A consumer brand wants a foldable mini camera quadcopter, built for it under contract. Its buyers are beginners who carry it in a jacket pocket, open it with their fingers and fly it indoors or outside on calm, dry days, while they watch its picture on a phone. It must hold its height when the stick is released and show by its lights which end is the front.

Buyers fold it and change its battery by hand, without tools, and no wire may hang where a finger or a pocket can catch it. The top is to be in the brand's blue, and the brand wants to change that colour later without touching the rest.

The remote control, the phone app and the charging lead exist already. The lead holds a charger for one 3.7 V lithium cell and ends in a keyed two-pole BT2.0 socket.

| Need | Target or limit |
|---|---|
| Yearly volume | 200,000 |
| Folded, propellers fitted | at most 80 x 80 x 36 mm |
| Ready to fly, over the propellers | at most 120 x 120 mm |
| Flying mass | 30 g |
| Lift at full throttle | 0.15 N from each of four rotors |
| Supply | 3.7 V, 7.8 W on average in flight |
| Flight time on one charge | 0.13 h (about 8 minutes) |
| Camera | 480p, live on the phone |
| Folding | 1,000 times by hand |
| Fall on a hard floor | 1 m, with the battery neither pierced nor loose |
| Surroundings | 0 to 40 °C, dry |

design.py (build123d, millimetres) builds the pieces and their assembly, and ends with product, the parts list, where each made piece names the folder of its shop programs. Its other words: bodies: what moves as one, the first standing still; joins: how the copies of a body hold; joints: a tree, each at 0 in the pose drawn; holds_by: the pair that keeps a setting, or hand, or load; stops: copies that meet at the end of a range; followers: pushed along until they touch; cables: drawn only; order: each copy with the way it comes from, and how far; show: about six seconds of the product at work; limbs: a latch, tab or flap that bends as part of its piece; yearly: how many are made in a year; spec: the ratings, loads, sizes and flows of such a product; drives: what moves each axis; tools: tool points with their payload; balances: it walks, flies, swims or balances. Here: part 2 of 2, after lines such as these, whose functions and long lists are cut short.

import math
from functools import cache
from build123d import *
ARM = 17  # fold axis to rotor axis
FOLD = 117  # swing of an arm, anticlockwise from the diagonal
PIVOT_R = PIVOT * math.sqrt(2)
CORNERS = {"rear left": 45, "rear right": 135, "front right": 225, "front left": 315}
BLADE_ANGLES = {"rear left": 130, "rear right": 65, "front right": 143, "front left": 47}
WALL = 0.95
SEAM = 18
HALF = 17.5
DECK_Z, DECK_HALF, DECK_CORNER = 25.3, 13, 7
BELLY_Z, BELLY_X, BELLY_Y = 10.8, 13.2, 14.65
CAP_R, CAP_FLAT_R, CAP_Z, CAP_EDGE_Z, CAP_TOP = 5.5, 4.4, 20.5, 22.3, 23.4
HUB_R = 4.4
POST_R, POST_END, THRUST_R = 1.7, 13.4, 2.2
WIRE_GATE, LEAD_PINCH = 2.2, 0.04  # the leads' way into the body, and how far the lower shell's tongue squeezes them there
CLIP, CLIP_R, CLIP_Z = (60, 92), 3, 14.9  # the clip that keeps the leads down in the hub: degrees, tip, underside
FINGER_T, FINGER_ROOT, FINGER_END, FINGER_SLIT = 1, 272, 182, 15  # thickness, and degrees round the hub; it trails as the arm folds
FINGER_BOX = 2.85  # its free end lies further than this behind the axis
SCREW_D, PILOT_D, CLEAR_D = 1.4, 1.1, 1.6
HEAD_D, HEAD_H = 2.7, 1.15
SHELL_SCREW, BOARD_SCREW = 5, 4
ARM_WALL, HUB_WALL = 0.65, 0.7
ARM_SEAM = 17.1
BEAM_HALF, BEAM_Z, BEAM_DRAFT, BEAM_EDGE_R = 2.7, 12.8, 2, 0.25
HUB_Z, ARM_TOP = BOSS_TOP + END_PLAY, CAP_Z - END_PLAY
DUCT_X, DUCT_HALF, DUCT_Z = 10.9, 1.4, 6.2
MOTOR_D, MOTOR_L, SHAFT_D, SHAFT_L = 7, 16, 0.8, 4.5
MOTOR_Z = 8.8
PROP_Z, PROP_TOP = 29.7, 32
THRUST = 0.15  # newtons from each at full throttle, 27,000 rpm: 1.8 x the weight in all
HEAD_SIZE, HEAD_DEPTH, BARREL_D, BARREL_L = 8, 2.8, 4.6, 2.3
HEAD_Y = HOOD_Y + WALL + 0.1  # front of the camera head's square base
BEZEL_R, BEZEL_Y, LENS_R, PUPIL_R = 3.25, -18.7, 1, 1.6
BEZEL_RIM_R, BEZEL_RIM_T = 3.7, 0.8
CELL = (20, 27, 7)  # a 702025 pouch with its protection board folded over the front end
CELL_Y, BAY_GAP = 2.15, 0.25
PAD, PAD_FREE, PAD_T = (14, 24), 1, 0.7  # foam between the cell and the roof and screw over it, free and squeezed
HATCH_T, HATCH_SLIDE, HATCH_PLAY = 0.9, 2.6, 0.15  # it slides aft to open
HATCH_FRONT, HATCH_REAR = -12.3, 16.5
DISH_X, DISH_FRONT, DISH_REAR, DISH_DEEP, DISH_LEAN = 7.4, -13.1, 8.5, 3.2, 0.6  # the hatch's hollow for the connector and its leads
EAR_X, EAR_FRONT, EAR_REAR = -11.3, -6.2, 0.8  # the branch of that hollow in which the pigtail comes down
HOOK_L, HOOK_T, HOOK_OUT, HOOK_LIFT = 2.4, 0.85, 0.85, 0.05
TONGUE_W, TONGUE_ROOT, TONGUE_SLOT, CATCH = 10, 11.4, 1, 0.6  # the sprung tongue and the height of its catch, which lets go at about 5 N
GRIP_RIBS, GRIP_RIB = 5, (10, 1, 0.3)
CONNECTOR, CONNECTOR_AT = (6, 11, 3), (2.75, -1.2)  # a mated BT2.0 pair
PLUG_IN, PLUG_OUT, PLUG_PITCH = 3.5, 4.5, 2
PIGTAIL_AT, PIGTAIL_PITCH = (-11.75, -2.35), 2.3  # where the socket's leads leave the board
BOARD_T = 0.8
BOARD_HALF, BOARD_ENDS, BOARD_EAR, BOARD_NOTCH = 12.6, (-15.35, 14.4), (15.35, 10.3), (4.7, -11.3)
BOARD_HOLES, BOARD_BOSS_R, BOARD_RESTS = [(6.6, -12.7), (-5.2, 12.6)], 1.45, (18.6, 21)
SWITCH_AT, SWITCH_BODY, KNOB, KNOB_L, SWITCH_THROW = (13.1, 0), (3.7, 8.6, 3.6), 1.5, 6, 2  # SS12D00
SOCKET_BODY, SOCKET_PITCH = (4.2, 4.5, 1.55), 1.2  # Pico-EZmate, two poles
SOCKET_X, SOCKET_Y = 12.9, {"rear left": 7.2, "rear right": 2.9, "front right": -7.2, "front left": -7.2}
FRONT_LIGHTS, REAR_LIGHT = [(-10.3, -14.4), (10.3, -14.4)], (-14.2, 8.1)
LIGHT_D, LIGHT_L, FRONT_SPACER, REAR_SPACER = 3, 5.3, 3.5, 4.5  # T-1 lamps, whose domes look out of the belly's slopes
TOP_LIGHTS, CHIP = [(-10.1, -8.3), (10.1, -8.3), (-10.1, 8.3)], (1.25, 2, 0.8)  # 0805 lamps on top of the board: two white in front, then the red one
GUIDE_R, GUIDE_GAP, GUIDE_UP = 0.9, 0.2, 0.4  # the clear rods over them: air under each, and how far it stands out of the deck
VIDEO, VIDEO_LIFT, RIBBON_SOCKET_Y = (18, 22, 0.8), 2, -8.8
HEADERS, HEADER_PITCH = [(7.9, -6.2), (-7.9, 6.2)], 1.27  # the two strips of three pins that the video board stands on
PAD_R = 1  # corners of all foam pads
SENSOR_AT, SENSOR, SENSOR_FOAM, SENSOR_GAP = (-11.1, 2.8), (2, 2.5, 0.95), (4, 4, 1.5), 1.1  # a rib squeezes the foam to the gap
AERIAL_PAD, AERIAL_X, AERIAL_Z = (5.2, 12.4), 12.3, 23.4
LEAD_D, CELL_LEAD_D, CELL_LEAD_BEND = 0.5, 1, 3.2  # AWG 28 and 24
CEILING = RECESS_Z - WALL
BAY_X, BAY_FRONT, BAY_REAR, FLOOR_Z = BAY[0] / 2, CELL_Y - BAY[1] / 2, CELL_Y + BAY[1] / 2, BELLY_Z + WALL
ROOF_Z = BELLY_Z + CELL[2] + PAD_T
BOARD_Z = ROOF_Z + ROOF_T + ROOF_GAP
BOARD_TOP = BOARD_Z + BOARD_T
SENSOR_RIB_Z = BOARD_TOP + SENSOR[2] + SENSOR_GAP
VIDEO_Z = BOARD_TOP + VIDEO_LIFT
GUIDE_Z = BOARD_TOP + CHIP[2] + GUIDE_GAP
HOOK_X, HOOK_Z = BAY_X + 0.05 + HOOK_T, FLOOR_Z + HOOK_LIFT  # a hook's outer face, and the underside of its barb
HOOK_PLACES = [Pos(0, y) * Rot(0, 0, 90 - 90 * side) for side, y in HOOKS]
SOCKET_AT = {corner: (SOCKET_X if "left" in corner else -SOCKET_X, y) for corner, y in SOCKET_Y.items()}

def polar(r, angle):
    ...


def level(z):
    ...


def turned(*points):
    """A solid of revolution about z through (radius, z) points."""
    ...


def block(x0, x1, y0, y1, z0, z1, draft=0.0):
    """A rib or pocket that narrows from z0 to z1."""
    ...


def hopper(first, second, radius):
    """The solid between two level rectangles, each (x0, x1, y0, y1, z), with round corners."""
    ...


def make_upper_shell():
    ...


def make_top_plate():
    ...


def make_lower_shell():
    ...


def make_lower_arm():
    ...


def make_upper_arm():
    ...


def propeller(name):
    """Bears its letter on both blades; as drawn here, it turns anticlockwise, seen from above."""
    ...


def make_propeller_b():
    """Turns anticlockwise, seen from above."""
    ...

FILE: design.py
@cache
def make_propeller_a():
    """Turns clockwise; an A still reads as an A when it is mirrored."""
    with BuildPart() as prop:
        add(propeller("A"))
        mirror(about=Plane.XZ, mode=Mode.REPLACE)
    return prop.part


# ---------------------------------------------------------------- small mouldings and pads
@cache
def make_camera_bezel():
    """A cup over the lens barrel, along z from its rim."""
    length, bore = HEAD_Y - BEZEL_Y, BARREL_D / 2 + 0.06
    with BuildPart() as bezel:
        add(turned((bore + 0.3, 0), (BEZEL_RIM_R, 0), (BEZEL_RIM_R, BEZEL_RIM_T), (BEZEL_R, BEZEL_RIM_T), (BEZEL_R - 0.03, length - 0.2), (BEZEL_R - 0.23, length),
                   (PUPIL_R, length), (LENS_R + 0.05, length - 0.55), (LENS_R + 0.05, BARREL_L + 0.05), (bore, BARREL_L + 0.05), (bore, 0.3)))
    return bezel.part


def hook():
    """A rigid hook that slides over the belly's floor and carries the cell."""
    top = HOOK_Z + HATCH_T
    with BuildPart() as part:
        with BuildSketch(Plane.XZ):
            Polygon((HOOK_X - HOOK_T, BELLY_Z), (HOOK_X, BELLY_Z), (HOOK_X, HOOK_Z), (HOOK_X + HOOK_OUT, HOOK_Z), (HOOK_X + HOOK_OUT, top - 0.3), (HOOK_X + HOOK_OUT - 0.3, top),
                    (HOOK_X - HOOK_T, top), align=None)
        extrude(amount=HOOK_L / 2, both=True)
        add(under_hook(), mode=Mode.SUBTRACT)
    return part.part


def under_hook():
    """The room under a hook's barb, with a lead-in at each end."""
    end = HOOK_L / 2
    with BuildPart() as room:
        with BuildSketch(Plane.YZ.offset(HOOK_X)):
            Polygon((-end, BELLY_Z), (end, BELLY_Z), (end, HOOK_Z + 0.25), (end - 0.4, HOOK_Z), (0.4 - end, HOOK_Z), (-end, HOOK_Z + 0.25), align=None)
        extrude(amount=2 * HOOK_OUT)
    return room.part


def dish(wall):
    """The hatch's hollow, with its branch for the pigtail; grown by the wall, its outside."""
    top, low, steep, flat = BELLY_Z - wall, BELLY_Z - DISH_DEEP - wall, 0.85 * wall, 0.45 * wall
    x, front, rear, radius = DISH_X + steep, DISH_FRONT - flat, DISH_REAR + steep, 1 + wall
    with BuildPart() as part:
        add(hopper((-x, x, front, rear, top), (DISH_LEAN - x, x - DISH_LEAN, front + DISH_DEEP, rear - DISH_LEAN, low), radius))
        add(hopper((EAR_X - flat, 0, EAR_FRONT - steep, EAR_REAR + steep, top),
                   (EAR_X - flat + DISH_DEEP, 0, EAR_FRONT - steep + DISH_LEAN, EAR_REAR + steep - DISH_LEAN, low), radius))
    return part.part


@cache
def make_battery_hatch():
    """Goes up into the belly and slides forward on four hooks, until the catch on its tongue clicks in before the bay's rear wall."""
    with BuildPart() as hatch:
        with BuildSketch(level(BELLY_Z)) as plan:
            with Locations((0, HATCH_FRONT)):
                Rectangle(2 * HOOK_X, HATCH_REAR - HATCH_FRONT, align=(Align.CENTER, Align.MIN))
            Rectangle(2 * (DISH_X + 1), 1 - DISH_FRONT, align=(Align.CENTER, Align.MAX))
            with Locations((0, EAR_FRONT - 1)):
                Rectangle(1 - EAR_X, EAR_REAR - EAR_FRONT + 2, align=(Align.MAX, Align.MIN))
            fillet(plan.vertices(), 0.5)
            with Locations((0, TONGUE_ROOT)), GridLocations(TONGUE_W + TONGUE_SLOT, 0, 2, 1):
                RectangleRounded(TONGUE_SLOT, HALF, 0.45, align=(Align.CENTER, Align.MIN), mode=Mode.SUBTRACT)
        extrude(amount=-HATCH_T)
        add(dish(HATCH_T))
        add(dish(0), mode=Mode.SUBTRACT)
        with Locations(*HOOK_PLACES):
            add(hook())
        with BuildSketch(Plane.YZ):  # the catch: 40 degrees to go in, 45 to come out
            Polygon((BAY_REAR + CATCH, BELLY_Z), (BAY_REAR, BELLY_Z + CATCH), (BAY_REAR - 0.1, BELLY_Z + CATCH), (BAY_REAR - 0.1 - CATCH / math.tan(math.radians(40)), BELLY_Z), align=None)
        extrude(amount=TONGUE_W / 2 - HATCH_PLAY, both=True)
        with GridLocations(0, 2.5 * GRIP_RIB[1], 1, GRIP_RIBS):  # for the thumb
            under = BELLY_Z - DISH_DEEP - HATCH_T
            add(block(-GRIP_RIB[0] / 2, GRIP_RIB[0] / 2, -GRIP_RIB[1] / 2, GRIP_RIB[1] / 2, under, under - GRIP_RIB[2], 20))
    return hatch.part


def foam(length, width, thickness):
    with BuildPart() as pad:
        with BuildSketch():
            RectangleRounded(length, width, PAD_R)
        extrude(amount=thickness)
    return pad.part


def make_cell_pad():
    return foam(*PAD, PAD_FREE)


def make_sensor_foam():
    return foam(*SENSOR_FOAM)


# ---------------------------------------------------------------- flight board
def board_outline():
    """A cross, whose open corners let the motors' plugs by, with a notch for the camera."""
    with BuildSketch() as outline:
        with Locations((0, BOARD_ENDS[0])):
            Rectangle(2 * BOARD_HALF, BOARD_ENDS[1] - BOARD_ENDS[0], align=(Align.CENTER, Align.MIN))
        Rectangle(2 * BOARD_EAR[0], 2 * BOARD_EAR[1])
        with Locations((0, BOARD_NOTCH[1])):
            Rectangle(2 * BOARD_NOTCH[0], BOARD_HALF, align=(Align.CENTER, Align.MAX), mode=Mode.SUBTRACT)
        fillet(outline.vertices(), 0.7)
    return outline.sketch


@cache
def make_flight_board():
    with BuildPart() as board:
        with BuildSketch():
            add(board_outline())
            with Locations(*BOARD_HOLES):
                Circle(CLEAR_D / 2, mode=Mode.SUBTRACT)
        extrude(amount=BOARD_T)
    return board.part


# ---------------------------------------------------------------- bought parts
@cache
def make_motor():
    """Can, end cap, and the tubular magnet round the two sleeve bearings; z = 0 is the end cap."""
    r, bore = MOTOR_D / 2, SHAFT_D / 2 + 0.03
    with BuildPart() as can:
        add(turned((0, 0), (r - 0.2, 0), (r, 0.2), (r, MOTOR_L), (bore, MOTOR_L), (bore, MOTOR_L - 2), (0.7, MOTOR_L - 2), (0.7, 6), (bore, 6), (bore, 4.4), (2.35, 4.4),
                   (2.35, MOTOR_L - 0.6), (r - 0.45, MOTOR_L - 0.6), (r - 0.45, 1.6), (0, 1.6)))
        fillet(can.edges().group_by(Axis.Z)[-1].sort_by(SortBy.RADIUS)[-1], 0.5)
    return can.part


@cache
def make_rotor():
    """Shaft, commutator and cup winding."""
    r, top = SHAFT_D / 2, MOTOR_L + SHAFT_L
    with BuildPart() as rotor:
        add(turned((0, 1.63), (r, 1.63), (r, 2), (0.8, 2), (0.8, 3.4), (2.9, 3.4), (2.9, MOTOR_L - 1.5), (2.5, MOTOR_L - 1.5), (2.5, 4.3), (r, 4.3),
                   (r, top - 0.15), (r - 0.15, top), (0, top)))
    return rotor.part


def make_screw(length):
    with BuildPart() as screw:
        r = SCREW_D / 2
        add(turned((0, -length), (0.15, -length), (r, 0.8 * SCREW_D - length), (r, 0), (HEAD_D / 2, 0), (HEAD_D / 2, HEAD_H), (0, HEAD_H)))
        fillet(screw.edges().group_by(Axis.Z)[-1], 0.5)
        with BuildSketch(level(HEAD_H)):
            Rectangle(1.5, 0.35)
            Rectangle(0.35, 1.5)
        extrude(amount=-0.6, mode=Mode.SUBTRACT)
    return screw.part


def make_camera():
    """Square sensor base and lens barrel; z = 0 is the base's front."""
    with BuildPart() as camera:
        Box(HEAD_SIZE, HEAD_SIZE, HEAD_DEPTH, align=(Align.CENTER, Align.CENTER, Align.MAX))
        chamfer(camera.edges().filter_by(Axis.Z), 0.4)
        Cylinder(BARREL_D / 2, BARREL_L, align=(Align.CENTER, Align.CENTER, Align.MIN))
    return camera.part


def make_lens():
    with BuildPart() as lens:
        Cylinder(LENS_R, 0.5, align=(Align.CENTER, Align.CENTER, Align.MIN))
        fillet(lens.edges().group_by(Axis.Z)[-1], 0.4)
    return lens.part


def make_video_board():
    """z = 0 is its bare underside, on two pin strips; radio chip, memory and the flat cable's socket face up."""
    with BuildPart() as board:
        with BuildSketch():
            RectangleRounded(*VIDEO[:2], 1)
        extrude(amount=VIDEO[2])
        with BuildSketch(level(VIDEO[2])):
            with Locations((0, 0.5)):
                Rectangle(7, 7)
            with Locations((0, 6.8)):
                Rectangle(5, 4)
            with Locations((0, RIBBON_SOCKET_Y)):
                Rectangle(8, 3, align=(Align.CENTER, Align.MIN))
        extrude(amount=0.9)
        with BuildSketch():
            with Locations(*HEADERS):
                Rectangle(2.1, 3 * HEADER_PITCH)
        extrude(amount=-VIDEO_LIFT)
    return board.part


def make_pressure_sensor():
    with BuildPart() as sensor:
        Box(*SENSOR, align=(Align.CENTER, Align.CENTER, Align.MIN))
    return sensor.part


def make_cell():
    with BuildPart() as cell:
        Box(*CELL, align=(Align.CENTER, Align.CENTER, Align.MIN))
        fillet(cell.edges(), 1)
    return cell.part


def keyed(width, height):
    """A connector's nose; the cut corner is its key."""
    x, y = width / 2, height / 2
    with BuildSketch() as nose:
        Polygon((-x, -y), (x - 0.7, -y), (x, 0.7 - y), (x, y), (-x, y), align=None)
    return nose.sketch


def make_battery_socket():
    """On the board's pigtail, along z from its mouth."""
    width, length, height = CONNECTOR
    with BuildPart() as socket:
        Box(width, height, length - PLUG_OUT, align=(Align.CENTER, Align.CENTER, Align.MAX))
        fillet(socket.edges().filter_by(Axis.Z), 0.5)
        with BuildSketch():
            add(keyed(width - 1, height - 0.8))
        extrude(amount=-PLUG_IN, mode=Mode.SUBTRACT)
    return socket.part


def make_battery_plug():
    """On the cell's leads, with a waist for finger and thumb."""
    width, _, height = CONNECTOR
    with BuildPart() as plug:
        Box(width, height, PLUG_OUT, align=(Align.CENTER, Align.CENTER, Align.MIN))
        fillet(plug.edges().filter_by(Axis.Z), 0.5)
        with Locations((0, 0, PLUG_OUT / 2)), GridLocations(width + 4, 0, 2, 1):
            Cylinder(2.5, height, rotation=(90, 0, 0), mode=Mode.SUBTRACT)
        with BuildSketch():
            add(keyed(width - 0.96, height - 0.8))
        extrude(amount=0.1 - PLUG_IN)
    return plug.part


@cache
def make_motor_socket():
    """Hangs under the board, z = 0; the plug is pressed straight up into it, and the leads leave toward +y."""
    width, length, height = SOCKET_BODY
    with BuildPart() as socket:
        Box(*SOCKET_BODY, align=(Align.CENTER, Align.CENTER, Align.MAX))
        with BuildSketch(level(-height)):
            add(keyed(width - 1, length - 0.8))
            Rectangle(SOCKET_PITCH + 2 * LEAD_D, length, align=(Align.CENTER, Align.MIN))
        extrude(amount=height - 0.3, mode=Mode.SUBTRACT)
    return socket.part


@cache
def make_motor_plug():
    width, length, height = SOCKET_BODY
    with BuildPart() as plug:
        with BuildSketch(level(-height)):
            add(keyed(width - 0.96, length - 0.8))
        extrude(amount=height - 0.3)
    return plug.part


def make_light(spacer):
    """A lamp without a flange on its spacer, hanging under the board, z = 0."""
    with BuildPart() as light:
        Cylinder(LIGHT_D / 2, spacer + LIGHT_L, align=(Align.CENTER, Align.CENTER, Align.MAX))
        fillet(light.edges().group_by(Axis.Z)[0], LIGHT_D / 2 - 0.05)
        Cylinder(LIGHT_D / 2 + 0.1, spacer, align=(Align.CENTER, Align.CENTER, Align.MAX))
    return light.part


def make_chip_light():
    """Lies on top of the board, z = 0."""
    with BuildPart() as chip:
        Box(*CHIP, align=(Align.CENTER, Align.CENTER, Align.MIN))
    return chip.part


def make_light_guide():
    """A clear rod that leads a chip lamp's light through the deck; z = 0 is its foot."""
    with BuildPart() as guide:
        Cylinder(GUIDE_R, DECK_Z + GUIDE_UP - GUIDE_Z, align=(Align.CENTER, Align.CENTER, Align.MIN))
        fillet(guide.edges().group_by(Axis.Z)[-1], 0.35)
    return guide.part


def make_switch():
    with BuildPart() as switch:
        Box(*SWITCH_BODY, align=(Align.CENTER, Align.CENTER, Align.MAX))
        with Locations((0, 0, -SWITCH_BODY[2])):
            Box(KNOB + 0.1, KNOB + SWITCH_THROW, 1, align=(Align.CENTER, Align.CENTER, Align.MIN), mode=Mode.SUBTRACT)
    return switch.part


def make_slider():
    with BuildPart() as slider:
        with Locations((0, 0, 0.95 - SWITCH_BODY[2])):
            Box(KNOB, KNOB, KNOB_L + 0.95, align=(Align.CENTER, Align.CENTER, Align.MAX))
        chamfer(slider.edges().group_by(Axis.Z)[0], 0.2)
    return slider.part


# ---------------------------------------------------------------- places
ARMS = {corner: Rot(0, 0, angle) * Pos(PIVOT_R, 0) for corner, angle in CORNERS.items()}
MOTORS = {corner: place * Pos(ARM, 0, MOTOR_Z) for corner, place in ARMS.items()}
PROPELLERS = {corner: place * Pos(ARM, 0) * Rot(0, 0, BLADE_ANGLES[corner] - CORNERS[corner]) for corner, place in ARMS.items()}
CLOCKWISE, ANTICLOCKWISE = ("rear right", "front left"), ("rear left", "front right")
CAMERA = Pos(0, HEAD_Y, SEAM) * Rot(90, 0, 0)
SOCKETS = {corner: Pos(x, y, BOARD_Z) * Rot(0, 0, 0 if y > 0 else 180) for corner, (x, y) in SOCKET_AT.items()}
CONNECTOR_Z = BELLY_Z - DISH_DEEP + CONNECTOR[2] / 2
MOUTH = Pos(*CONNECTOR_AT, CONNECTOR_Z) * Pos(0, PLUG_OUT - CONNECTOR[1] / 2) * Rot(90, 0, 0)

if __name__ == "__main__":
    assembly = Compound(children=[
        Location() * make_upper_shell(),  # Upper shell-1
        Location() * make_lower_shell(),  # Lower shell-1
        Location() * make_top_plate(),  # Top plate-1
        Location() * make_battery_hatch(),  # Battery hatch-1
        *[place * make_lower_arm() for place in ARMS.values()],  # Lower arm
        *[place * make_upper_arm() for place in ARMS.values()],  # Upper arm
        *[MOTORS[corner] * make_motor() for corner in CLOCKWISE],  # Motor A
        *[MOTORS[corner] * make_rotor() for corner in CLOCKWISE],  # Rotor A
        *[PROPELLERS[corner] * make_propeller_a() for corner in CLOCKWISE],  # Propeller A
        *[MOTORS[corner] * make_motor() for corner in ANTICLOCKWISE],  # Motor B
        *[MOTORS[corner] * make_rotor() for corner in ANTICLOCKWISE],  # Rotor B
        *[PROPELLERS[corner] * make_propeller_b() for corner in ANTICLOCKWISE],  # Propeller B
        CAMERA * make_camera(),  # Camera-1
        CAMERA * Pos(0, 0, BARREL_L) * make_lens(),  # Lens-1
        CAMERA * make_camera_bezel(),  # Camera bezel-1
        Pos(0, 0, VIDEO_Z) * make_video_board(),  # Video board-1
        Pos(0, 0, BOARD_Z) * make_flight_board(),  # Flight board-1
        Pos(*SENSOR_AT, BOARD_TOP) * make_pressure_sensor(),  # Pressure sensor-1
        Pos(*SENSOR_AT, SENSOR_RIB_Z - SENSOR_FOAM[2]) * make_sensor_foam(),  # Sensor foam-1
        Pos(0, CELL_Y, ROOF_Z - PAD_FREE) * make_cell_pad(),  # Cell pad-1
        Pos(*SWITCH_AT, BOARD_Z) * make_switch(),  # Power switch-1
        Pos(*SWITCH_AT, BOARD_Z) * Pos(0, -SWITCH_THROW / 2) * make_slider(),  # Switch slider-1
        *[place * make_motor_socket() for place in SOCKETS.values()],  # Motor socket
        *[place * make_motor_plug() for place in SOCKETS.values()],  # Motor plug
        *[Pos(x, y, BOARD_Z) * make_light(FRONT_SPACER) for x, y in FRONT_LIGHTS],  # Front LED
        Pos(*REAR_LIGHT, BOARD_Z) * make_light(REAR_SPACER),  # Rear LED-1
        *[Pos(x, y, BOARD_TOP) * make_chip_light() for x, y in TOP_LIGHTS[:2]],  # Front chip LED
        Pos(*TOP_LIGHTS[2], BOARD_TOP) * make_chip_light(),  # Rear chip LED-1
        *[Pos(x, y, GUIDE_Z) * make_light_guide() for x, y in TOP_LIGHTS],  # Light guide
        MOUTH * make_battery_socket(),  # Battery socket-1
        MOUTH * make_battery_plug(),  # Battery plug-1
        Pos(0, CELL_Y, BELLY_Z) * make_cell(),  # Cell-1
        *[Pos(x, y, BOARD_Z) * Rot(180, 0, 0) * make_screw(BOARD_SCREW) for x, y in BOARD_HOLES],  # Board screw
        *[place * Pos(0, 0, POST_END - WALL) * Rot(180, 0, 0) * make_screw(SHELL_SCREW) for place in ARMS.values()],  # Shell screw
    ])


# ---------------------------------------------------------------- product
UP, DOWN = [0, 0, 1], [0, 0, -1]
NUMBER = {corner: k + 1 for k, corner in enumerate(CORNERS)}
HAND = {corner: f"{hand}-{k + 1}" for hand, corners in (("A", CLOCKWISE), ("B", ANTICLOCKWISE)) for k, corner in enumerate(corners)}
LOWER = {corner: f"Lower arm-{n}" for corner, n in NUMBER.items()}
UPPER = {corner: f"Upper arm-{n}" for corner, n in NUMBER.items()}
LIGHTS = ["Front LED-1", "Front LED-2", "Rear LED-1"]
CHIPS = ["Front chip LED-1", "Front chip LED-2", "Rear chip LED-1"]
GUIDES = ["Light guide-1", "Light guide-2", "Light guide-3"]
STOWED = {corner: (CORNERS[corner] - BLADE_ANGLES[corner] - 8) % 180 for corner in CORNERS}  # turns each propeller nearly along its arm


def spot(place, *point):
    return [round(v, 3) for v in (place * Pos(*point)).position]


def way(place, *direction):
    return [round(v, 3) for v in (place * Pos(*direction)).position - place.position]


def lead(d, colour, *stretches):
    """A cable through stretches of (body, place, [(point, direction), ...])."""
    return {"d": d, "finish": f"{colour} plastic", "through": [[body, spot(place, *p), way(place, *along)] for body, place, run in stretches for p, along in run]}


def body_lead(d, colour, *run):
    return lead(d, colour, ("body", Location(), run))


def motor_lead(corner, side):
    """From the end cap up the duct, along the beam and under the hub's clip; then free, up beside the sleeve; through the clamp in the gate to its plug."""
    y, duct, bend, r, over = side * (LEAD_D / 2 + 0.03), DUCT_X + 1.35, 1.68, HUB_R - HUB_WALL - 0.4, CAP_Z - LEAD_D / 2 + LEAD_PINCH / 2
    under = CLIP_Z - LEAD_D - 0.08 - y
    turn = [(polar(bend, -angle), polar(1, -angle - 90)) for angle in range(0, 181, 30)]
    in_arm = [*[((duct + bend + p[0], y, MOTOR_Z + p[1]), (d[0], 0, d[1])) for p, d in turn], ((duct, y, BEAM_Z - 0.5), UP),
              ((duct - 2.6, 0.5 + y, BEAM_Z + 2.3), (-1, 0.2, 0)), ((HUB_R + 0.5, 0.5 + y, under + 0.1), (-1, 0.1, 0)),
              *[((*polar(r, angle), under), (*polar(1, angle + 90), 0)) for angle in (CLIP[0] - 18, CLIP[1] - 10)],
              ((*polar(r + 0.1, 126 + 7 * side), ARM_SEAM - 0.8), (*polar(1, 218), 4.2))]
    in_gate = [((0.1 - HUB_R, 0.15 + 1.5 * y, over - 0.1), (-1, -0.25, 0.2)), ((-CAP_R - 0.2, y, over), (-1, 0, 0))]
    (x0, y0), out = SOCKET_AT[corner], side if corner in CLOCKWISE else -side
    x, z, apart = SOCKET_X + out * SOCKET_PITCH / 2, BOARD_Z - SOCKET_BODY[2] + 0.65, out * abs(y)
    in_body = [((SOCKET_X + 0.15 + apart, BOARD_EAR[1] + 0.5 - 0.2 * out, BOARD_Z - 0.45), (-0.1, -1, -0.6)), ((x, abs(y0) + SOCKET_BODY[1] / 2 - 0.4, z), (0, -1, 0))]
    if corner == "rear right":  # between the lamp and the bay
        in_body[:1] = [((SOCKET_X + 0.05 + apart, BOARD_EAR[1] + 0.7 - 0.2 * out, BOARD_Z - 0.45), (-0.35, -1, -0.6)), ((SOCKET_X - 1 + apart, REAR_LIGHT[1], z - 0.6), (0, -1, 0))]
    in_body = [[(u * math.copysign(1, x0), v * math.copysign(1, y0), w) for u, v, w in pair] for pair in in_body]
    colour = {("A", 1): "red", ("A", -1): "blue", ("B", 1): "black", ("B", -1): "white"}[HAND[corner][0], out]  # red and white go to pin 1, on VBAT
    return lead(LEAD_D, colour, (f"{corner} arm", ARMS[corner], in_arm), ("body", ARMS[corner], in_gate), ("body", Location(), in_body))


def bend_in_plan(x, y, z, r, start, end):
    """Points and directions of a level bend about (x, y)."""
    step = 30 if end > start else -30
    return [((x + polar(r, angle)[0], y + polar(r, angle)[1], z), (*polar(1, angle + 3 * step), 0)) for angle in range(start, end + step, step)]


def pigtail(side, colour):
    """From the board through the slot that grips it, and in a loop round the hatch's hollow to the socket: 20 mm of it hang free once the hatch is off."""
    (x0, y0), bend, z = PIGTAIL_AT, CELL_LEAD_BEND, CONNECTOR_Z + side * (CELL_LEAD_D / 2 + 0.05)
    x, y, back = CONNECTOR_AT[0] - side * PLUG_PITCH / 2, y0 + side * (CELL_LEAD_D - LEAD_PINCH) / 2, CONNECTOR_AT[1] + CONNECTOR[1] / 2
    r = x - 3 * bend - x0
    down = [((x0 + r + polar(r, angle)[0], y, z + r + polar(r, angle)[1]), (polar(1, angle + 90)[0], 0, polar(1, angle + 90)[1])) for angle in (180, 210, 240)]
    return body_lead(CELL_LEAD_D, colour, ((x0, y0 + side * PIGTAIL_PITCH / 2, BOARD_Z), DOWN), *down, *bend_in_plan(x0 + r, y + bend, z, bend, -90, 0),
                     *bend_in_plan(x - bend, back, z, bend, 180, 0))


def cell_lead(side, colour):
    """From the plug to the cell's protection board."""
    x, back, bend = CONNECTOR_AT[0] - side * PLUG_PITCH / 2, CONNECTOR_AT[1] - CONNECTOR[1] / 2, CELL_LEAD_BEND + (1 - side) * CELL_LEAD_D / 2
    return body_lead(CELL_LEAD_D, colour, *bend_in_plan(x - bend, back, CONNECTOR_Z + 0.2, bend, 0, -90), ((-5, back - bend, BELLY_Z + 0.1), (-1, 0, 1)))


def aerial(side, *feed):
    """A quarter wave of formed solid wire under the deck's rim: the radio's on the left, the camera unit's on the right."""
    run = [((10.1, 11.3, AERIAL_Z - 0.7), (1, -0.7, 0.2)), ((AERIAL_X, 6, AERIAL_Z), (0, -1, 0)), ((AERIAL_X, -7, AERIAL_Z), (0, -1, 0)), ((11, -11.5, AERIAL_Z - 0.8), (-0.5, -1, -0.3))]
    return body_lead(LEAD_D, "grey", feed, *[[(side * u, side * v, w) for u, v, w in pair] for pair in run])


CAMERA_UNIT = "Wi-Fi camera unit 480p, 2.4 GHz, 3.7 V 1 W, with its head on a flat cable"
SWITCH_UNIT = "slide switch SS12D00 G6, 0.5 A"
MOTOR_UNIT = "coreless motor 716, 3.7 V, 55000 rpm, 0.8 mm shaft, "

product = {
    "name": "Folding mini camera quadcopter",
    "yearly": 200000,
    "balances": True,

    "pieces": {
        "Upper shell": {"folder": "upper_shell", "material": "ABS", "finish": "#1440e6 paint"},
        "Lower shell": {"folder": "lower_shell", "material": "ABS", "finish": "black plastic"},
        "Top plate": {"folder": "top_plate", "material": "ABS", "finish": "black plastic"},
        "Battery hatch": {"folder": "battery_hatch", "material": "PA6", "finish": "black plastic"},
        "Camera bezel": {"folder": "camera_bezel", "material": "ABS", "finish": "black plastic"},
        "Lower arm": {"folder": "lower_arm", "material": "PA6", "finish": "black plastic"},
        "Upper arm": {"folder": "upper_arm", "material": "PA6", "finish": "black plastic"},
        "Propeller A": {"folder": "propeller_a", "material": "PP", "finish": "black plastic"},
        "Propeller B": {"folder": "propeller_b", "material": "PP", "finish": "black plastic"},
        "Flight board": {"folder": "flight_board", "material": "FR4", "finish": "green plastic"},
        "Cell pad": {"folder": "cell_pad", "material": "foam", "finish": "dark grey foam"},
        "Sensor foam": {"folder": "sensor_foam", "material": "foam", "finish": "dark grey foam"},
        "Motor A": {"bought": MOTOR_UNIT + "clockwise", "finish": "chrome", "material": "steel", "grams": 2.2},
        "Rotor A": {"bought": MOTOR_UNIT + "clockwise", "finish": "copper", "material": "steel", "grams": 0.4},
        "Motor B": {"bought": MOTOR_UNIT + "anticlockwise", "finish": "chrome", "material": "steel", "grams": 2.2},
        "Rotor B": {"bought": MOTOR_UNIT + "anticlockwise", "finish": "copper", "material": "steel", "grams": 0.4},
        "Camera": {"bought": CAMERA_UNIT, "finish": "black plastic", "grams": 0.4},
        "Lens": {"bought": CAMERA_UNIT, "finish": "#c8407a plastic", "grams": 0.01},
        "Video board": {"bought": CAMERA_UNIT, "finish": "blue plastic", "grams": 1.3},
        "Pressure sensor": {"bought": "barometric pressure sensor BMP280, LGA-8", "finish": "nickel", "grams": 0.01},
        "Power switch": {"bought": SWITCH_UNIT, "finish": "zinc steel", "grams": 0.25},
        "Switch slider": {"bought": SWITCH_UNIT, "finish": "black plastic", "grams": 0.02},
        "Motor socket": {"bought": "board socket Molex Pico-EZmate 78171, 2 poles, 1.2 mm pitch, 3 A", "finish": "white plastic", "material": "PA6", "grams": 0.03},
        "Motor plug": {"bought": "keyed plug Molex Pico-EZmate 78172, 2 poles, 1.2 mm pitch, 3 A", "finish": "black plastic", "material": "PA6", "grams": 0.02},
        "Front LED": {"bought": "LED 3 mm white, wide angle, 20 mA, on a spacer", "finish": "clear", "grams": 0.1},
        "Rear LED": {"bought": "LED 3 mm red, wide angle, 20 mA, on a spacer", "finish": "clear", "grams": 0.1},
        "Front chip LED": {"bought": "chip LED 0805 white, 20 mA", "finish": "clear", "grams": 0.01},
        "Rear chip LED": {"bought": "chip LED 0805 red, 20 mA", "finish": "clear", "grams": 0.01},
        "Light guide": {"bought": "clear acrylic rod 1.8 mm, 4.3 mm long, with one end rounded", "finish": "clear", "grams": 0.01},
        "Battery socket": {"bought": "keyed socket BT2.0 on an AWG 24 pigtail, 2 poles, 9 A, 15 A in bursts", "finish": "white plastic", "material": "PA6", "grams": 0.25},
        "Battery plug": {"bought": "keyed plug BT2.0, 2 poles, 9 A, 15 A in bursts", "finish": "white plastic", "material": "PA6", "grams": 0.2},
        "Cell": {"bought": "lithium polymer cell 702025, 3.7 V 280 mAh 25C, 50C in bursts, 27 long with its protection board, which reads its own thermistor",
                 "finish": "aluminium", "grams": 6.8},
        "Board screw": {"bought": f"TAPPING {SCREW_D}x{BOARD_SCREW}"},
        "Shell screw": {"bought": f"TAPPING {SCREW_D}x{SHELL_SCREW}"},
    },
    "bodies": {
        "body": ["Upper shell-1", "Lower shell-1"],
        **{f"{c} arm": [LOWER[c], UPPER[c], f"Motor {HAND[c]}"] for c in CORNERS},
        **{f"{c} rotor": [f"Rotor {HAND[c]}", f"Propeller {HAND[c]}"] for c in CORNERS},
        "slider": ["Switch slider-1"],
    },
    "joins": [
        ["Top plate-1", "Upper shell-1", "glue"],
        ["Battery hatch-1", "Lower shell-1", "snap"],
        ["Video board-1", "Flight board-1", "solder"],
        ["Pressure sensor-1", "Flight board-1", "solder"],
        ["Sensor foam-1", "Upper shell-1", "glue"],  # its bare side lies on the sensor, whose port breathes through it
        ["Cell pad-1", "Lower shell-1", "glue"],  # both pads are self-adhesive
        ["Power switch-1", "Flight board-1", "solder"],
        *[[light, "Flight board-1", "solder"] for light in LIGHTS + CHIPS],
        *[[guide, "Upper shell-1", "glue"] for guide in GUIDES],
        *[[f"Motor socket-{n}", "Flight board-1", "solder"] for n in NUMBER.values()],
        *[[f"Motor plug-{n}", f"Motor socket-{n}", "press"] for n in NUMBER.values()],  # sprung contacts hold each plug, and it pulls out by hand
        ["Battery plug-1", "Battery socket-1", "press"],
        *[[UPPER[c], LOWER[c], "snap"] for c in CORNERS],
        *[[f"Motor {HAND[c]}", LOWER[c], "press"] for c in CORNERS],
        *[[f"Propeller {HAND[c]}", f"Rotor {HAND[c]}", "press"] for c in CORNERS],
    ],
    "joints": [
        *[{"name": f"{c} fold", "type": "hinge", "on": "body", "moves": f"{c} arm", "at": spot(ARMS[c], 0, 0, ARM_SEAM), "axis": UP, "range": [0, FOLD],
           "holds_by": [LOWER[c], "Lower shell-1"]} for c in CORNERS],
        *[{"name": f"{c} spin", "type": "hinge", "on": f"{c} arm", "moves": f"{c} rotor", "at": spot(MOTORS[c], 0, 0, MOTOR_L), "axis": UP} for c in CORNERS],
        {"name": "power", "type": "slide", "on": "body", "moves": "slider", "at": [*SWITCH_AT, BOARD_Z - SWITCH_BODY[2]], "axis": [0, 1, 0], "range": [0, SWITCH_THROW],
         "holds_by": ["Switch slider-1", "Power switch-1"]},
    ],
    "stops": [{"joint": f"{c} fold", "at": at, "between": [LOWER[c], "Lower shell-1"]} for c in CORNERS for at in (0, FOLD)],
    "limbs": [{"name": f"{c} detent", "of": LOWER[c], "box": [[-CAP_R, -HUB_R, HUB_Z - 0.1], [-FINGER_BOX, 0.3, ARM_SEAM]],
               "at": spot(ARMS[c], *polar(HUB_R - FINGER_T / 2, FINGER_ROOT), ARM_SEAM - 2), "axis": DOWN, "range": [0, 8.5]}
              for c in CORNERS],
    "followers": [{"joint": f"{c} detent", "between": [f"{c} detent", "Lower shell-1"], "toward": -1} for c in CORNERS],
    "drives": [{"joint": f"{c} spin", "by": [f"Motor {HAND[c]}", f"Rotor {HAND[c]}"], "rated": 0.0006, "peak": 0.0015, "speed": 55000 * 6}
               for c in CORNERS],  # peak is at stall, speed without a propeller
    "tools": [{"on": "Camera-1", "at": [0, BEZEL_Y, SEAM], "payload_kg": 0}],
    # Rails: VBAT, 3.7 V from the cell by the BT2.0 pair and its pigtail to J1: 2.1 A in hover and 5.4 A at full throttle, of the cell's 7 A and the pair's 9 A;
    #   10.4 A for the moment in which all four motors start or stall, of the 14 A and 15 A that they bear in bursts.
    #   VSW, VBAT behind the slide switch, 0.35 A; VCAM, VSW behind the MOSFET Q5, 0.27 A; +3V0 from the regulator U5, 50 mA.
    # Motors: each on VBAT and a low-side MOSFET Q1 to Q4 (over 10 A) with a freewheel diode, by two leads and a 3 A plug; 1.27 A at full throttle, 2.5 A stalled.
    #   Pin 1 of all four sockets is VBAT. The controller reads each motor's current from a 20 milliohm shunt and its amplifier U6 to U9, 1 V an ampere,
    #   and cuts all four when the mean of one stays for 0.2 s over 0.45 A for each volt of VSW, which it reads through R1 and R2 (1.67 A at 3.7 V).
    # Camera unit: VCAM, ground and the app's commands by its pin strips; its head by the flat cable; its own wire aerial. Air enters by the belly's slots,
    #   passes both its faces and leaves under the top plate. The controller cuts VCAM after a minute at rest, and above 60 C at the gyroscope.
    # Gyroscope and pressure sensor: on the board, I2C. Radio: on the board, SPI, with a wire aerial. Lights: on the board, from the controller, 5 mA each.
    # Stop: the switch takes the supply off the controller, and the gates' pull-downs then cut all four motors.
    # Charging: the cell is unplugged and goes on a USB lead that holds the charger, an accessory like the remote control.
    "cables": [
        *[motor_lead(c, side) for c in CORNERS for side in (1, -1)],
        pigtail(1, "red"), pigtail(-1, "black"), cell_lead(1, "red"), cell_lead(-1, "black"),
        body_lead(0.15, "orange", ((0, HEAD_Y + HEAD_DEPTH - 0.1, SEAM + HEAD_SIZE / 2), UP), ((0, -VIDEO[1] / 2 - 0.3, CEILING + 0.2), (0, 1, 0)),
                  ((0, RIBBON_SOCKET_Y - 1, CEILING - 0.2), (0, 1, 0)), ((0, RIBBON_SOCKET_Y, CEILING - 0.2), (0, 1, 0))),
        aerial(1, (*AERIAL_PAD, BOARD_TOP + LEAD_D / 2), (1, 0, 0.25)),
        aerial(-1, (-VIDEO[0] / 4, -VIDEO[1] / 2, VIDEO_Z + VIDEO[2] / 2), (-1, -0.7, 0)),
    ],
    "order": [
        {"put": ["Upper shell-1"]},
        {"put": ["Top plate-1"], "from": UP, "travel": 6},
        {"put": GUIDES, "from": UP, "travel": 6},
        {"put": ["Sensor foam-1"], "from": DOWN, "travel": 12},
        *[step for c in CORNERS for step in (
            {"group": f"{c} arm", "steps": [{"put": [LOWER[c]]}, {"put": [f"Motor {HAND[c]}", f"Rotor {HAND[c]}"], "from": UP, "travel": 16}, {"put": [UPPER[c]], "from": UP, "travel": 16}]},
            {"put": [f"@{c} arm"], "from": DOWN, "travel": 20})],  # each motor's plug is threaded through the upper half's keyhole before that is latched
        {"group": "fitted board", "steps": [  # all soldering is done here, on the bench
            {"put": ["Flight board-1"]},
            {"put": ["Pressure sensor-1"], "from": UP, "travel": 5},
            {"put": CHIPS, "from": UP, "travel": 5},
            {"put": [f"Motor socket-{n}" for n in NUMBER.values()], "from": DOWN, "travel": 5},
            {"put": ["Power switch-1", "Switch slider-1"], "from": DOWN, "travel": 5},
            {"put": LIGHTS, "from": DOWN, "travel": 12},
            {"put": ["Camera-1", "Lens-1", "Video board-1"], "from": UP, "travel": 10},
            {"put": ["Camera bezel-1"], "from": [0, -1, 0], "travel": 6}]},
        {"put": ["@fitted board"], "from": DOWN, "travel": 25},
        {"put": ["Board screw-1", "Board screw-2"], "from": DOWN, "travel": 25},
        {"put": [f"Motor plug-{n}" for n in NUMBER.values()], "from": DOWN, "travel": 4},  # each hangs on its motor's leads, at an open corner of the board
        {"group": "padded shell", "steps": [{"put": ["Lower shell-1"]}, {"put": ["Cell pad-1"], "from": DOWN, "travel": 10}]},
        {"put": ["@padded shell"], "from": DOWN, "travel": 22},  # the board's pigtail is first led through the window in the bay's wall
        {"put": [f"Shell screw-{n}" for n in NUMBER.values()], "from": DOWN, "travel": 20},
        {"put": ["Cell-1"], "from": DOWN, "travel": 20},
        {"group": "mated pair", "steps": [{"put": ["Battery socket-1"]}, {"put": ["Battery plug-1"], "from": [0, -1, 0], "travel": 5}]},
        {"put": ["@mated pair"], "from": DOWN, "travel": 10},
        {"put": ["Battery hatch-1"], "path": [[0, HATCH_SLIDE, 0], [0, 0, -20]]},
        {"put": [f"Propeller {HAND[c]}" for c in CORNERS], "from": UP, "travel": 8},
    ],
    "show": [
        {"move": {f"{c} spin": STOWED[c] for c in CORNERS}, "seconds": 0.4},
        {"move": {f"{c} fold": FOLD for c in CORNERS}, "seconds": 1.2},
        {"move": {f"{c} fold": 0 for c in CORNERS}, "seconds": 1.2},
        {"move": {"power": SWITCH_THROW}, "seconds": 0.2},
        {"light": True, "seconds": 0.3},
        {"move": {f"{c} spin": -2880 if c in CLOCKWISE else 2880 for c in CORNERS}, "seconds": 3, "steady": True},
    ],
    "spec": {"grams": 30, "volts": 3.7, "watts": 7.8, "run_hours": 0.13,
             "loads": [{"on": f"Propeller {HAND[c]}", "newtons": THRUST, "way": UP, "at": spot(ARMS[c], ARM, 0, PROP_TOP)} for c in CORNERS]},
}
